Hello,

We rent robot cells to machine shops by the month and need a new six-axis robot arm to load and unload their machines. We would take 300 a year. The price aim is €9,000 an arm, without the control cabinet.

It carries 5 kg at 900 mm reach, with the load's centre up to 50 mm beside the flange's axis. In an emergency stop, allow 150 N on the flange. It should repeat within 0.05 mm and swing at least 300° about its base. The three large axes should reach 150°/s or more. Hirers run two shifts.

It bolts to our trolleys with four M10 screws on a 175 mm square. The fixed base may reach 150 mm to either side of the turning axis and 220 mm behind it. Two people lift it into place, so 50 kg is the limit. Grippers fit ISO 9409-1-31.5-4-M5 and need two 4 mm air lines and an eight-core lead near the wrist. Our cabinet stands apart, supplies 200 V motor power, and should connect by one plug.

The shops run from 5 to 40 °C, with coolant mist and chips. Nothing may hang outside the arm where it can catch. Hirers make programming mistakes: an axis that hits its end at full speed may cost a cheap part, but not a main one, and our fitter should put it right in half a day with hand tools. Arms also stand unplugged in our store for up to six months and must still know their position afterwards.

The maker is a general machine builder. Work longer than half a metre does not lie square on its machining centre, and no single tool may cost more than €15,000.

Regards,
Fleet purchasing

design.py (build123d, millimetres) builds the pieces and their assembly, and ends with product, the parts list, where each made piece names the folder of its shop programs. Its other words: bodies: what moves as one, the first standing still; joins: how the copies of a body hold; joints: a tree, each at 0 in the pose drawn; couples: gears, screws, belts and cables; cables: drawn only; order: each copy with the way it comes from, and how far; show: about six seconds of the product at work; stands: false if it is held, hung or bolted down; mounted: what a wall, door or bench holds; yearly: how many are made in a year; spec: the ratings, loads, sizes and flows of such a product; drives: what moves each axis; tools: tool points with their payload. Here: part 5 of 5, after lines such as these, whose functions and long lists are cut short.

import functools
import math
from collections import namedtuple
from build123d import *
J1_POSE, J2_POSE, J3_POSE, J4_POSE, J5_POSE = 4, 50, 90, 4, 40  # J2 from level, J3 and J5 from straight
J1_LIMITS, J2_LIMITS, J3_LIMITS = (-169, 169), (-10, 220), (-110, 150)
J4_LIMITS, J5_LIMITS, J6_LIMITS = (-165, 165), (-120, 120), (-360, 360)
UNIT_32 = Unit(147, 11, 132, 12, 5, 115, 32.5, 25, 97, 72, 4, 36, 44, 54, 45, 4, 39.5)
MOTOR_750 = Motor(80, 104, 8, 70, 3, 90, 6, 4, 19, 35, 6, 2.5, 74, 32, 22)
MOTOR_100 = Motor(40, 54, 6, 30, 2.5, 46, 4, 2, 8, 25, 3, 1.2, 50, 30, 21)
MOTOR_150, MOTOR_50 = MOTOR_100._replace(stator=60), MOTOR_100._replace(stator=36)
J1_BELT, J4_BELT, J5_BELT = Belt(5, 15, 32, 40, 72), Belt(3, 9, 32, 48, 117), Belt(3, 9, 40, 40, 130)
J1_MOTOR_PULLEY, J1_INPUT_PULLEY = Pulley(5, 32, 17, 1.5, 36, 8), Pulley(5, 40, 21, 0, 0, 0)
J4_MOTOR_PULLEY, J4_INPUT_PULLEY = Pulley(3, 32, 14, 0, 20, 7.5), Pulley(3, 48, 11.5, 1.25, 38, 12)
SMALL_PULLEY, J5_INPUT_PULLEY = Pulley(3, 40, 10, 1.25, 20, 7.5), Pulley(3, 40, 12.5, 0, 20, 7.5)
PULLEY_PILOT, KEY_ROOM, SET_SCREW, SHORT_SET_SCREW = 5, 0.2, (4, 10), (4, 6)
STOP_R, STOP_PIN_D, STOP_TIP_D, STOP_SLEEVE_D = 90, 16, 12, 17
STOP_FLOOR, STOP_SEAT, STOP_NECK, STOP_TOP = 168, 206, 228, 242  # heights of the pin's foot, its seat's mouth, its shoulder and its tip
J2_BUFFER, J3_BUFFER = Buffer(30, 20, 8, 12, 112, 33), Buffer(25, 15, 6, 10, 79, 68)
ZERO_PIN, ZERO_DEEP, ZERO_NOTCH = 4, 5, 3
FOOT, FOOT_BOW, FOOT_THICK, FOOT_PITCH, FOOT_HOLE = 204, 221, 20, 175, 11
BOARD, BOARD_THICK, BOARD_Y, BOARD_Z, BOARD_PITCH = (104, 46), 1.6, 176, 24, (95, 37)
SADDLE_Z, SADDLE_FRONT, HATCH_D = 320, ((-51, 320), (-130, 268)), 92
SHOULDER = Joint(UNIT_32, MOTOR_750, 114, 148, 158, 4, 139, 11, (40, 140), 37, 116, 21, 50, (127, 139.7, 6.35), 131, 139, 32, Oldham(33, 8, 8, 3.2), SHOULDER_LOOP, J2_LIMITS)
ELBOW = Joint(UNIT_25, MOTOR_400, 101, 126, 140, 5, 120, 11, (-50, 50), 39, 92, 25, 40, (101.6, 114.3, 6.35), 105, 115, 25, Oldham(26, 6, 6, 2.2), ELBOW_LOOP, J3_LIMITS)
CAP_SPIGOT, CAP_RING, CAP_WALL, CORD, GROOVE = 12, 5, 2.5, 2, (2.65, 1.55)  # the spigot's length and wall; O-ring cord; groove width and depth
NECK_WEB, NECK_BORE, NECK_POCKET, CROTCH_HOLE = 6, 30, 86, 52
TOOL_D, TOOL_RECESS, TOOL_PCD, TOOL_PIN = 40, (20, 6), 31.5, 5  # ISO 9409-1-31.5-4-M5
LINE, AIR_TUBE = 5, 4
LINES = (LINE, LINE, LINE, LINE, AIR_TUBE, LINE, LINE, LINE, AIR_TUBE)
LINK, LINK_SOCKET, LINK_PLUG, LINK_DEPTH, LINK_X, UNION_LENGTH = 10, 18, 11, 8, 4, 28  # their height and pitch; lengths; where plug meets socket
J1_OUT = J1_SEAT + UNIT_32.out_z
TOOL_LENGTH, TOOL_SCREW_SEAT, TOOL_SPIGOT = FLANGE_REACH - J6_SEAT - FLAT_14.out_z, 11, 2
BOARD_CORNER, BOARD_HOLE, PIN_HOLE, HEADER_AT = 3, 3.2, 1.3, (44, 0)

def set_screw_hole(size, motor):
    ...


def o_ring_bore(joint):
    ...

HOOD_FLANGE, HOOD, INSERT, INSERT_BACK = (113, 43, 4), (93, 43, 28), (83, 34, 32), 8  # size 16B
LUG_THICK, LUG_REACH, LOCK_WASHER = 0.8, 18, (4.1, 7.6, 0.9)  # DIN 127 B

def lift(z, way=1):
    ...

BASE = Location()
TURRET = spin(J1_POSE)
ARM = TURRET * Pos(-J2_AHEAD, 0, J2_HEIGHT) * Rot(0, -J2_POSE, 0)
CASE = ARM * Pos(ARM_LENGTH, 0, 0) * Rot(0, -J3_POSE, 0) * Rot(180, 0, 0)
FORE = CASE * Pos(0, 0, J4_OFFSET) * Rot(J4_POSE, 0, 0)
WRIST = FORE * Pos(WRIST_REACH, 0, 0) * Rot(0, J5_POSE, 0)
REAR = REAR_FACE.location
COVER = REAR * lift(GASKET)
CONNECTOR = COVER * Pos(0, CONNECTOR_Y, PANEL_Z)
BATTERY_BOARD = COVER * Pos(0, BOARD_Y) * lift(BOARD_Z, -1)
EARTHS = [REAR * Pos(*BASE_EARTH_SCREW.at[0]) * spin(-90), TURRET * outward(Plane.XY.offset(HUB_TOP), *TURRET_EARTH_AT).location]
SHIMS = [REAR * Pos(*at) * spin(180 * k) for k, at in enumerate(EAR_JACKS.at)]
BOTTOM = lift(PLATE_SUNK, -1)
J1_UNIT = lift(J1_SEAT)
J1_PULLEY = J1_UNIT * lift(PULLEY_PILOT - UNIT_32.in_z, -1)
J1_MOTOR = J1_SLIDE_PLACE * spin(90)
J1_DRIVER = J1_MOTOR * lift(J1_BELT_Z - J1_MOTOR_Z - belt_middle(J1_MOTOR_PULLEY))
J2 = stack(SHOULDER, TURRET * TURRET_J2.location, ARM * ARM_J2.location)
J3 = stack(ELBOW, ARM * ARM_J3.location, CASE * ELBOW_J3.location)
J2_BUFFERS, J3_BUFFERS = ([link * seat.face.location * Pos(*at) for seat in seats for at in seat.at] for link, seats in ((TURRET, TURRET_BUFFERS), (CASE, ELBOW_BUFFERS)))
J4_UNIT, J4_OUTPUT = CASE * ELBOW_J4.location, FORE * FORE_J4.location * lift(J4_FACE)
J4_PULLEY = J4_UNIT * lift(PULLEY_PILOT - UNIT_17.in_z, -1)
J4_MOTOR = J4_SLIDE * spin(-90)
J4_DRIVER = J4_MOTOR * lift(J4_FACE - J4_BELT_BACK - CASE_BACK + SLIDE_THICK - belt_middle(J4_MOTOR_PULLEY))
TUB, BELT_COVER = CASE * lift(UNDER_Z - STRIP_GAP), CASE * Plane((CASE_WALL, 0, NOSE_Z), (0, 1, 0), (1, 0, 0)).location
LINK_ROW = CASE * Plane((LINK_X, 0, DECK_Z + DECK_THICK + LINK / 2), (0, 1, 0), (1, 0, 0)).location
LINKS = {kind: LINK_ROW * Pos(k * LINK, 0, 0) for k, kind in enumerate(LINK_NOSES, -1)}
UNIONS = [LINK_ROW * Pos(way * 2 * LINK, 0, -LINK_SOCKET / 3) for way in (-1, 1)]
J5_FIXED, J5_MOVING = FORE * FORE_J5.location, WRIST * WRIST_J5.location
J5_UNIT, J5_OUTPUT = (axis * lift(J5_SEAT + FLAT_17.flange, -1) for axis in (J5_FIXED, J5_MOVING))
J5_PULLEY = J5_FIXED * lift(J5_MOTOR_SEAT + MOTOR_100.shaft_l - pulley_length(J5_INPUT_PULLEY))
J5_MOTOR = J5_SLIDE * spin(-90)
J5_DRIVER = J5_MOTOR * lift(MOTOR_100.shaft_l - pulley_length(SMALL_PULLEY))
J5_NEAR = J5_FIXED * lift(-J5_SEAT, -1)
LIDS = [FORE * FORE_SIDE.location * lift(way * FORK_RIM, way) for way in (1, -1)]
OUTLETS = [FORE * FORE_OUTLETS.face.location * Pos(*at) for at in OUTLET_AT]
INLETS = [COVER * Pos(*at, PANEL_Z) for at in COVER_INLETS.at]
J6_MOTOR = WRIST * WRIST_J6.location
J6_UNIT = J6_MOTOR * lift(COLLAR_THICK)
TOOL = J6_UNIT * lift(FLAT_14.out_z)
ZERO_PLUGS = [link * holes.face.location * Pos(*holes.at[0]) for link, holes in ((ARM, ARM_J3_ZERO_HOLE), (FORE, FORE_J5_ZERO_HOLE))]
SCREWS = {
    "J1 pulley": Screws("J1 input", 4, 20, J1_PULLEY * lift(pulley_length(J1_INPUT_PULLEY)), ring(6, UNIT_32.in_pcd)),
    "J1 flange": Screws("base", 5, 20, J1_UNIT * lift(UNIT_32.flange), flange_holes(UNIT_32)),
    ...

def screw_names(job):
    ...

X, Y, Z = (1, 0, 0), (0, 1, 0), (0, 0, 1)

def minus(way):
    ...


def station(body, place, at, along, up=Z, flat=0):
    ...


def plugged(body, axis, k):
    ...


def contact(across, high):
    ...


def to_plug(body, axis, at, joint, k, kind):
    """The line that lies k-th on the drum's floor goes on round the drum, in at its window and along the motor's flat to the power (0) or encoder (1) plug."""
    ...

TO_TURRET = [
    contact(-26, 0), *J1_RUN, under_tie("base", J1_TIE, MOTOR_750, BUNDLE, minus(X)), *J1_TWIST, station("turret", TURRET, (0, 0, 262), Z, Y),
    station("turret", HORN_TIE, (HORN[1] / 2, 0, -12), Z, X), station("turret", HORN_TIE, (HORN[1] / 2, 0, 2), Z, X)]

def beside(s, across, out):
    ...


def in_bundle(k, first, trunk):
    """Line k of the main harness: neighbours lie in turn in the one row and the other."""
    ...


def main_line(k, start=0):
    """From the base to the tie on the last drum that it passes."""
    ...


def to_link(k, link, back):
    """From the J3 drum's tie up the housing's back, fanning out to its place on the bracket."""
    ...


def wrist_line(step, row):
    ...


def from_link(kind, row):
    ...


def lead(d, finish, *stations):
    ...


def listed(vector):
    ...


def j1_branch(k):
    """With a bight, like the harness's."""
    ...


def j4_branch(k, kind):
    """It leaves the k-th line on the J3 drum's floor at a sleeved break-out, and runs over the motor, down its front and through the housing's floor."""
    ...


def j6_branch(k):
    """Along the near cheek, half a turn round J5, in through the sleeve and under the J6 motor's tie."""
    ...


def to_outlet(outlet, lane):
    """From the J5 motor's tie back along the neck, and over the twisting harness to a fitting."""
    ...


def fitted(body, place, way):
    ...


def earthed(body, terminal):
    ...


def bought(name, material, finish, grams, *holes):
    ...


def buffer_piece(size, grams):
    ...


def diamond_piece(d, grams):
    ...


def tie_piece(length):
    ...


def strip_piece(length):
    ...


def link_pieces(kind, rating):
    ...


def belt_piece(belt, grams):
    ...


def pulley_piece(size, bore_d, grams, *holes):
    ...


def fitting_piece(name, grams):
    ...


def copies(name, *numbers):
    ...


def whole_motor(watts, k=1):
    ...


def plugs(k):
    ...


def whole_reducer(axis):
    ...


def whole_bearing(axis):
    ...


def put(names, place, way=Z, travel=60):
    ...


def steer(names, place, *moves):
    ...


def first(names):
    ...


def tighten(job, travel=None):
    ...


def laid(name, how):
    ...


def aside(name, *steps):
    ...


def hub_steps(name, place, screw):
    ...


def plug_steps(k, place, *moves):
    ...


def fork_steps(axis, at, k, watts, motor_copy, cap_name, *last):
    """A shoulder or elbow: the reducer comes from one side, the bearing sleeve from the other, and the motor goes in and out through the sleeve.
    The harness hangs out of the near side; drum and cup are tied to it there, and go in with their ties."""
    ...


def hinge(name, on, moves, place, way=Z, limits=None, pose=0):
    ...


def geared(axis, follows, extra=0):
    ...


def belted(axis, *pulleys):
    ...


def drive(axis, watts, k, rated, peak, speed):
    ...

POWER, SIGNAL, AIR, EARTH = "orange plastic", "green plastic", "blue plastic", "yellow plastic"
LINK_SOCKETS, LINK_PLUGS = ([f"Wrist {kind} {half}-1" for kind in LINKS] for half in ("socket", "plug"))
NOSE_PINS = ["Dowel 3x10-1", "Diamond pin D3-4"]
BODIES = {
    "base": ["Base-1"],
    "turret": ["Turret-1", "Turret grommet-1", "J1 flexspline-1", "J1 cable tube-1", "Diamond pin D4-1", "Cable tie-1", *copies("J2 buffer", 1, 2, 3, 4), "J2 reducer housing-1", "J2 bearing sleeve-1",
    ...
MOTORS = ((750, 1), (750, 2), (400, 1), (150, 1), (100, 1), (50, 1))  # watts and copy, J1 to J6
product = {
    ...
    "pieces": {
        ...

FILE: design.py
        "J1 belt": belt_piece(J1_BELT, 20),
        "J4 belt": belt_piece(J4_BELT, 8),
        "J5 belt": belt_piece(J5_BELT, 9),
        "J1 motor pulley": pulley_piece(J1_MOTOR_PULLEY, "bore 19 with keyway", 100, set_screw_hole(J1_MOTOR_PULLEY, MOTOR_750)),
        "J1 input pulley": pulley_piece(J1_INPUT_PULLEY, "bore 36, six holes on 45", 84),
        "J4 motor pulley": pulley_piece(J4_MOTOR_PULLEY, "bore 8 with keyway", 28, set_screw_hole(J4_MOTOR_PULLEY, MOTOR_150)),
        "J4 input pulley": pulley_piece(J4_INPUT_PULLEY, "bore 19, six holes on 25.5 in a recess", 60),
        "J5 input pulley": pulley_piece(J5_INPUT_PULLEY, "bore 8 with keyway", 38, set_screw_hole(J5_INPUT_PULLEY, MOTOR_100)),
        "Small pulley": pulley_piece(SMALL_PULLEY, "bore 8 with keyway", 40, set_screw_hole(SMALL_PULLEY, MOTOR_100)),
        "J6 lip seal": bought("rotary shaft seal 40 x 47 x 4, NBR", "rubber NBR", "black rubber", 4),
        "Shoulder O-ring": {"bought": f"ORING {o_ring_bore(SHOULDER)}x{CORD}"},
        "Elbow O-ring": {"bought": f"ORING {o_ring_bore(ELBOW)}x{CORD}"},
        "Turret grommet": bought(f"blanking grommet for a hole of {HATCH_D}", "rubber EPDM", "light grey rubber", 20),
        "Fork grommet": bought(f"blanking grommet for a hole of {CROTCH_HOLE}", "rubber EPDM", "light grey rubber", 8),
        "J1 O-ring": {"bought": f"ORING {UNIT_32.body}x{CORD}"},
        "J1 V-ring": bought("V-ring, type L, size 200, for shafts of 195 to 210, NBR", "rubber NBR", "black rubber", 22),
        "Motor cover strip": strip_piece(480),
        "Belt cover strip": strip_piece(200),
        "Zero plug": bought(f"pull plug for a hole of {ZERO_PIN}", "rubber EPDM", "black rubber", 0.4),
        **link_pieces("power", "13 poles for two motors, their brakes and earth, 250 V 2 A, 5 A peak"),
        **link_pieces("tool", "8 poles, 30 V 2 A"),
        **link_pieces("encoder", "9 poles for two encoders and their screen, 30 V 1 A"),
        "In-line union": bought(f"push-in straight union for {AIR_TUBE} mm tube, 10 bar", "PBT-GF30", "grey plastic", 2),
        "J2 buffer": buffer_piece(J2_BUFFER, 30),
        "J3 buffer": buffer_piece(J3_BUFFER, 16),
        "J1 stop buffer": bought(f"polyurethane bush {STOP_SLEEVE_D} x {STOP_TOP - STOP_NECK} for a pin of {STOP_TIP_D}, 90 Shore A", "rubber", "yellow rubber", 2),
        "Connector housing": bought("heavy-duty connector size 16B, bulkhead, 72 poles and earth, 250 V 10 A", "aluminium", "grey paint", 110),
        "Connector insert": bought("heavy-duty connector size 16B, bulkhead, 72 poles and earth, 250 V 10 A", "PC", "light grey plastic", 110),
        "Air union": fitting_piece("push-in bulkhead union for 4 mm tube, M10 x 1", 11),
        "Tool socket": fitting_piece("panel socket M8, 8 poles, 30 V 1.5 A, M10 x 1", 12),
        "Power plug": bought("keyed servo motor angle plug, 6 poles for power, earth and brake, 250 V 7 A, 20 A peak", "PA6", "black plastic", 4),
        "Encoder plug": bought("keyed servo motor angle plug, 9 poles for the encoder, 30 V 1 A", "PA6", "grey plastic", 3),
        "Earth terminal": bought("crimp ring terminal M4, 1.5-2.5 mm2", "copper", "tin", 1),
        "Cell holder": bought("battery holder 1 x AA with board pins", "PP", "black plastic", 5),
        "Backup cell": bought("primary lithium thionyl chloride cell ER14505, 3.6 V 2.4 Ah", "steel", "purple plastic", 18),
        **{name: tie_piece(length) for name, length in (("Cable tie", 140), ("J1 motor tie", 370), ("J2 loop tie", 140), ("J3 loop tie", 140), ("J5 motor tie", 200), ("J6 motor tie", 200),
                                                           ("Connector tie", 200), ("Wrist harness tie", 140))},
        "Lock washer": bought("spring lock washer M4, DIN 127 B, {} x {} x {}".format(*LOCK_WASHER), "spring steel", "zinc steel", 0.2),
        "Set screw": {"bought": "ISO4026 M{}x{}".format(*SET_SCREW)},
        "Short set screw": {"bought": "ISO4026 M{}x{}".format(*SHORT_SET_SCREW)},
        "Diamond pin D4": diamond_piece(4, 0.9),
        "Diamond pin D3": diamond_piece(3, 0.4),
        "Dowel 3x10": {"bought": "ISO2338 3x10"},
        **{f"Screw M{s.d}x{s.length}": {"bought": f"ISO4762 M{s.d}x{s.length}", "finish": "blackened steel"} for s in SCREWS.values()}},
    "bodies": {body: names + [name for job, s in SCREWS.items() if s.body == body for name in screw_names(job)] for body, names in BODIES.items()},
    "joins": [
        ["J1 stop pin-1", "Base-1", "press"], ["J1 stop buffer-1", "J1 stop pin-1", "press"], ["J2 drive hub-1", "Rotor 750 W-2", "clamp"], ["J3 drive hub-1", "Rotor 400 W-1", "clamp"],
        *[[f"{axis} bearing outer ring-1", link, "press"] for axis, link in (("J2", "Upper arm-1"), ("J3", "Elbow housing-1"), ("J5", "Wrist body-1"))],
        *[[f"Diamond pin D{d}-{k}", f"{link}-1", "press"] for d, links in ((4, ("Turret", "Upper arm", "Elbow housing")), (3, ("Forearm", "Wrist body", "Tool flange"))) for k, link in enumerate(links, 1)],
        *[[name, "Wrist body-1", "press"] for name in NOSE_PINS],
        *[[f"{name} O-ring-{k}", other, "press"] for name, link in (("Shoulder", "Turret-1"), ("Elbow", "Upper arm-1")) for k in (1, 2) for other in (link, f"{name} cap-{k}")],
        ["J1 V-ring-1", "Base-1", "press"], ["J1 O-ring-1", "J1 reducer housing-1", "press"], ["Zero plug-1", "Upper arm-1", "press"], ["Zero plug-2", "Forearm-1", "press"],
        ["Motor cover strip-1", "J4 motor cover-1", "glue"], ["Belt cover strip-1", "J4 belt cover-1", "glue"],
        ["J6 lip seal-1", "J6 housing-1", "press"], ["Turret grommet-1", "Turret-1", "snap"], ["Fork grommet-1", "Forearm-1", "snap"],
        *[[plug, f"{part} {watts} W-{copy}", "press"] for k, (watts, copy) in enumerate(MOTORS, 1) for plug, part in zip(plugs(k), ("Brake", "Encoder"))],
        *[[plug, socket, "press"] for plug, socket in zip(LINK_PLUGS, LINK_SOCKETS)],
        *[["Connector tie-1", other, "tie"] for other in ("Harness bracket-1", *LINK_SOCKETS, *copies("In-line union", 1, 2))], ["Wrist harness tie-1", "Harness bracket-1", "tie"],
        *[[f"{axis} loop tie-{k}", f"{axis} loop {guide}-1", "tie"] for axis in ("J2", "J3") for k, guide in enumerate(("cup", "drum"), 1)],
        ["Cable tie-1", "Turret-1", "tie"], ["J1 motor tie-1", "Stator 750 W-1", "tie"], ["J5 motor tie-1", "Brake 100 W-1", "tie"], ["J6 motor tie-1", "Brake 50 W-1", "tie"],
        *[join for k in (1, 2) for join in ([f"Cell holder-{k}", "Battery board-1", "solder"], [f"Backup cell-{k}", f"Cell holder-{k}", "snap"])]],
    "joints": [
        hinge("J1", "base", "turret", TURRET * lift(J1_OUT), Z, J1_LIMITS, J1_POSE),
        hinge("J2", "turret", "upper arm", J2.fixed, minus(Z), J2_LIMITS, J2_POSE),
        hinge("J3", "upper arm", "elbow", J3.fixed, minus(Z), J3_LIMITS, J3_POSE),
        hinge("J4", "elbow", "forearm", J4_UNIT, Z, J4_LIMITS, J4_POSE),
        hinge("J5", "forearm", "wrist", J5_FIXED, minus(Z), J5_LIMITS, J5_POSE),
        hinge("J6", "wrist", "flange", TOOL, Z, J6_LIMITS),
        hinge("J1 input", "base", "J1 input", J1_UNIT), hinge("J1 rotor", "base", "J1 rotor", J1_MOTOR),
        hinge("J2 rotor", "upper arm", "J2 rotor", J2.motor, minus(Z)), hinge("J3 rotor", "elbow", "J3 rotor", J3.motor, minus(Z)),
        hinge("J4 input", "elbow", "J4 input", J4_UNIT), hinge("J4 rotor", "elbow", "J4 rotor", J4_MOTOR),
        hinge("J5 input", "forearm", "J5 input", J5_UNIT), hinge("J5 rotor", "forearm", "J5 rotor", J5_MOTOR, minus(Z)),
        hinge("J6 rotor", "wrist", "J6 rotor", J6_MOTOR)],
    "couples": [
        geared("J1", "J1 input"), belted("J1", "J1 motor pulley-1", "J1 input pulley-1"), geared("J2", "J2 rotor", 1), geared("J3", "J3 rotor", 1),
        geared("J4", "J4 input"), belted("J4", "J4 motor pulley-1", "J4 input pulley-1"), geared("J5", "J5 input"), belted("J5", "Small pulley-1", "J5 input pulley-1"), geared("J6", "J6 rotor")],
    # The lesser of what the motor gives through its gearing, less the seals' drag, and what the reducer bears.
    "drives": [drive("J1", 750, 1, 118, 304, 250), drive("J2", 750, 2, 178, 459, 200), drive("J3", 400, 1, 67, 157, 250),
               drive("J4", 150, 1, 16, 34, 400), drive("J5", 100, 1, 15, 29, 330), drive("J6", 50, 1, 3.7, 12, 550)],
    "tools": [{"on": "Tool flange-1", "at": listed((TOOL * lift(TOOL_LENGTH)).position), "payload_kg": 5}],
    # Supply rails, all from the controller's cabinet through the 72-pole connector:
    #   motors    six servo drives, 3 x 200 V: J1 and J2 5 A (15 A peak), J3 2.8 A (8.4), J4 1.6 A (4.8), J5 1.1 A (3.3), J6 0.6 A (1.8); orange cables, each with its earth core
    #   brakes    24 V 3 A supply, one output of each drive: J1 and J2 0.42 A, J3 0.32 A, J4 to J6 0.25 A; pairs in the same orange cables
    #   encoders  5 V 0.15 A and a serial pair from each drive; green cables
    #   backup    3.6 V 0.4 mA from the battery board; the red lead joins the encoder cables at the connector
    #   tool      24 V 1.5 A and six signals from the controller's I/O, black cable to the socket on the forearm; two 4 mm air lines, 6 bar
    #   earth     green and yellow wires from the connector to screws of their own in base and turret; each other link through its motor's earth core, each cap through its set screws
    # The stop button is on the cabinet and the pendant: its two channels make the drives stop the arm, and a set time later cut their power and drop all six brakes.
    # The main harness is of screened, jacketed robot cables. J3 and J4 share one for power and one for their encoders, and so do J5 and J6; J4's leads break out behind the J3 drum's tie.
    # Each lead to J1, to J4 and in the wrist is a braided sleeve of loose robot cores; it is drawn as one round cable
    # The U-turns at J2 and J3 roll between their two links; their points are given to the link that carries the cup
    "cables": [
        *[cable for kind, (name, d, finish) in enumerate((("power", 4, POWER), ("encoder", 3.5, SIGNAL))) for side, elbow, wrist in [(1 - 2 * kind, 3 - kind, 5 + 2 * kind)] for cable in (
            lead(d + 0.5 * (kind == 0), finish, *j1_branch(kind)),
            lead(LINE, finish, *main_line(kind), *to_plug("upper arm", "J2", J2, SHOULDER, kind, kind)),
            lead(LINE, finish, *main_line(elbow), *to_plug("elbow", "J3", J3, ELBOW, 1 - kind, kind)),
            lead(d, finish, *j4_branch(1 - kind, kind)),
            lead(LINE, finish, *main_line(wrist), *to_link(wrist, LINKS[name], LINK_SOCKET)),
            lead(d, finish, from_link(name, -1), *wrist_line(side, -1), plugged("forearm", "J5", kind)),
            lead(d, finish, from_link(name, 1), *wrist_line(side, 1), *j6_branch(kind)))],
        lead(LINE, "black rubber", *main_line(6), *to_link(6, LINKS["tool"], LINK_SOCKET)),
        lead(4, "black rubber", from_link("tool", 0), *wrist_line(0, 0), *to_outlet(OUTLETS[2], 0)),
        *[cable for k, inlet, union, outlet, side in zip((4, 8), INLETS, UNIONS, OUTLETS, (1, -1)) for cable in (
            lead(AIR_TUBE, AIR, fitted("base", inlet, -1), beside(main_line(k)[2], 0, LINE), *main_line(k, 3), *to_link(k, union, UNION_LENGTH / 2)),
            lead(AIR_TUBE, AIR, station("elbow", union, (0, 0, UNION_LENGTH / 2), Z, X), *wrist_line(2 * side, 0), *to_outlet(outlet, side)))],
        lead(3, EARTH, contact(36, -10), *[station("base", BASE, at, along) for at, along in (  # its loop lets the rear cover come off
            ((136, 48, 80), (-1, 0.8, -0.2)), ((60, 74, 76), (-1, 0.1, 0)), ((44, 72, 60), minus(Z)), ((62, 66, 45), (1, -0.2, 0)), ((128, 56, 56), (1, 0.1, 0.45)))], earthed("base", EARTHS[0])),
        lead(2.5, EARTH, *in_bundle(len(LINES), 0, TO_TURRET), *[station("turret", TURRET, at, along) for at, along in (
            ((-28, -68, 296), (-1, -0.2, -0.3)), ((-52, -68, 283), (-0.6, 0.2, -0.7)), ((-53, -54, 271), (0.5, 0.8, -0.35)))], earthed("turret", EARTHS[1])),
        lead(2, "red plastic", station("base", BATTERY_BOARD, (*HEADER_AT, BOARD_THICK + 6), Z, X), *[station("base", BASE, at, along) for at, along in (
            ((155, 36, 150), minus(Z)), ((154, 16, 114), (0, -0.4, -1)), ((148, 9, 97), minus(Z)))], station("base", CONNECTOR, (8, -8, -INSERT_BACK), Z, X))],
    # The wrist harness runs through the J4 belt. For a new belt it is unplugged under the elbow's hatch and its bracket is lifted out; the belt then passes over its three plugs.
    # A new J1 belt is passed over the harness's end in the base, once its contacts' insert is out of the connector's housing.
    # Both harnesses come finished and tested, the J4 cable tube threaded on the wrist's. They are drawn in as each joint is built; only plugs and ties are listed
    "order": [
        first("Base-1"), put("J1 stop pin-1", BASE), put("J1 stop buffer-1", BASE),
        aside("J1 reducer", first(whole_reducer("J1")), put("J1 input pulley-1", J1_PULLEY), tighten("J1 pulley"), put("J1 cable tube-1", BASE, Z, 100), laid("J1 O-ring-1", "opened")),
        put("@J1 reducer", BASE, Z, 90), tighten("J1 flange"),
        aside("J1 motor", first("J1 motor slide-1"), put(whole_motor(750), BASE, minus(Z)), tighten("J1 motor"), *hub_steps("J1 motor pulley-1", J1_DRIVER, "Set screw-1"),
              put("J1 motor bracket-1", BASE, Z, 90), tighten("J1 slide")),
        steer("@J1 motor", BASE, (0, 0, 6.5), (160, 0, 0)), laid("J1 belt-1", "wound"), put(copies("Set screw", 4, 5), REAR, Z, 20),
        *[put(f"J1 shim-{k}", place, X, 40) for k, place in enumerate(SHIMS, 1)], tighten("J1 bracket"),
        *reversed(plug_steps(1, BASE, (0, 6, 0), (0, 0, 30), (90, 0, 0))), laid("J1 motor tie-1", "tied"),
        laid("J1 V-ring-1", "opened"), aside("turret", first("Turret-1"), put("Diamond pin D4-1", BASE, minus(Z), 30)), put("@turret", BASE), tighten("J1 output", 70), laid("Cable tie-1", "tied"),
        steer("Earth terminal-2", EARTHS[1], (0, 0, 10), (-20, 0, 0), (0, 0, 70)), put("Lock washer-2", BASE, Z, 80), tighten("turret earth", 70), put("Turret grommet-1", BASE),
        *[put(f"J2 buffer-{k}", place, Z, 30) for k, place in enumerate(J2_BUFFERS, 1)],
        aside("upper arm", first("Upper arm-1"), put("Diamond pin D4-2", J2.output, minus(Z), 15), put(whole_bearing("J2"), J2.sleeve)), put("@upper arm", BASE, Z, 200),
        *fork_steps("J2", J2, 2, 750, 2, "Shoulder"),
        aside("J4 motor", first("Motor slide-1"), put(whole_motor(150), J4_MOTOR, minus(Z)), tighten("J4 motor"), *hub_steps("J4 motor pulley-1", J4_DRIVER, "Short set screw-1")),
        aside("J4 reducer", first(whole_reducer("J4")), put("J4 input pulley-1", J4_PULLEY), tighten("J4 pulley")),
        aside("belt cover", first("J4 belt cover-1"), steer("Belt cover strip-1", BELT_COVER, (0, 10, -10))),
        aside("motor cover", first("J4 motor cover-1"), steer("Motor cover strip-1", TUB, (10, 0, 10))),
        aside("elbow", first("Elbow housing-1"), put("Diamond pin D4-3", J3.output, minus(Z), 15), put(whole_bearing("J3"), J3.sleeve), *[put(f"J3 buffer-{k}", place, Z, 20) for k, place in enumerate(J3_BUFFERS, 1)],
              put("@J4 reducer", J4_UNIT, Z, 80), tighten("J4 flange"), put("@J4 motor", J4_MOTOR, minus(Z), 160), laid("J4 belt-1", "wound"), tighten("J4 slide"),
              steer("@belt cover", CASE, (1, 0, -1), (0, 0, -40)), tighten("J4 belt cover")),
        put("@elbow", ARM, X, 220),
        *fork_steps("J3", J3, 3, 400, 1, "Elbow", put("Zero plug-1", ZERO_PLUGS[0])),
        *plug_steps(4, CASE, (0, 6, 0), (-70, 0, 0)), steer("@motor cover", CASE, (-2, 0, -2), (-150, 0, 0)), steer(screw_names("J4 cover"), CASE, (0, 0, -20), (-150, 0, 0)),
        put("J4 cable tube-1", J4_UNIT, Z, 100), steer("Harness bracket-1", CASE, (-5.5, 0, 0), (0, 0, 90)), tighten("harness bracket", 40), laid("Wrist harness tie-1", "tied"),
        *[step for plug, socket in zip(LINK_PLUGS, LINK_SOCKETS) for step in (aside(socket[:-2], first(socket), put(plug, LINK_ROW, Z, 15)), steer(f"@{socket[:-2]}", CASE, (4, 0, 0), (0, 0, 40)))],
        steer(copies("In-line union", 1, 2), CASE, (5, 0, 0), (0, 0, 40)), laid("Connector tie-1", "tied"), put("Hatch gasket-1", CASE), put("Hatch cover-1", CASE), tighten("hatch"),
        aside("forearm", first("Forearm-1"), put("Diamond pin D3-1", J4_OUTPUT, minus(Z), 30)),
        put("@forearm", J4_UNIT, Z, 40), tighten("J4 output", 200), put("Fork grommet-1", J4_UNIT), put([*copies("Air union", 3, 4), "Tool socket-1"], OUTLETS[0], Z, 20),
        aside("wrist body", first("Wrist body-1"), put("Diamond pin D3-2", J5_OUTPUT, minus(Z), 30), put(whole_bearing("J5"), J5_NEAR), put(NOSE_PINS, J6_MOTOR)), put("@wrist body", FORE, X, 110),
        aside("J5 reducer", first(whole_reducer("J5")), *hub_steps("J5 input pulley-1", J5_PULLEY, "Set screw-3")), put("@J5 reducer", J5_FIXED), tighten("J5 flange"), tighten("J5 output", 110),
        aside("J6 motor", first("J6 motor plate-1"), put(whole_motor(50), J6_MOTOR, minus(Z)), tighten("J6 motor")), put("@J6 motor", J6_MOTOR, Z, 100),
        *reversed(plug_steps(6, WRIST, (0, 7, 0), (8, 0, 0), (0, 70, 0))), laid("J6 motor tie-1", "tied"), put("J5 bearing sleeve-1", J5_NEAR), tighten("J5 sleeve"), put("Zero plug-2", J5_NEAR),
        put(whole_reducer("J6"), J6_UNIT, Z, 30),
        aside("J6 housing", first("J6 housing-1"), put("J6 lip seal-1", J6_UNIT, Z, 15)), put("@J6 housing", J6_UNIT), tighten("J6 housing", 60),
        tighten("J6 hub", 40), aside("flange", first("Tool flange-1"), put("Diamond pin D3-3", TOOL, minus(Z), 15)), put("@flange", TOOL), tighten("tool flange"),
        aside("J5 motor", first("Motor slide-2"), put(whole_motor(100), J5_MOTOR, minus(Z)), tighten("J5 motor"), *hub_steps("Small pulley-1", J5_DRIVER, "Set screw-2")),
        put("@J5 motor", J5_MOTOR, Z, 130), laid("J5 belt-1", "wound"), tighten("J5 slide"),
        *plug_steps(5, FORE, (0, 0, -5), (0, 70, 0)), laid("J5 motor tie-1", "tied"),
        *[step for k, side in enumerate(("belt", "cable")) for step in (put(f"Wrist gasket-{k + 1}", LIDS[k]), put(f"Wrist cover-{k + 1}", LIDS[k]), tighten(f"{side} lid"))],
        put("Earth terminal-1", REAR), put("Lock washer-1", REAR), tighten("base earth"), put("Bottom plate-1", BOTTOM, Z, 20), tighten("bottom plate"),
        aside("battery board", first("Battery board-1"), put(copies("Cell holder", 1, 2), BATTERY_BOARD), put(copies("Backup cell", 1, 2), BATTERY_BOARD)),
        aside("rear cover", first("Rear cover-1"), put(["Connector housing-1", "Connector insert-1"], COVER), tighten("connector"), put(copies("Air union", 1, 2), COVER),
              put("@battery board", BATTERY_BOARD), tighten("board")),
        put("Rear gasket-1", REAR), put("@rear cover", REAR), *[tighten(f"cover {row}") for row in ("top", "middle", "bottom")]],
    "show": [
        {"move": {"J1": -60, "J2": 70, "J3": -15, "J5": 35}, "seconds": 1.2},
        {"move": {"J2": 90, "J3": -20, "J5": 20, "J6": 90}, "seconds": 0.7},
        {"move": {"J2": 45, "J3": -10, "J4": 90, "J5": -40}, "seconds": 0.9},
        {"move": {"J1": 115, "J4": -95, "J5": 60, "J6": -280}, "seconds": 1.3},
        {"move": {"J2": 90, "J3": -20, "J4": 0, "J5": 20}, "seconds": 0.8},
        {"move": {"J1": 0, "J2": 0, "J3": 0, "J5": 0, "J6": 0}, "seconds": 1.3}],
    "stands": False,
    "mounted": ["Base-1"],
    "spec": {
        "grams": 38000,
        "volts": 200,
        "mates": [["Base-1", f"holes {FOOT_PITCH}"], ["Tool flange-1", f"PCD {TOOL_PCD}"]],
        "loads": [{"on": "Tool flange-1", "newtons": 150, "way": [0, 0, -1]}]}}  # the payload at three times its weight
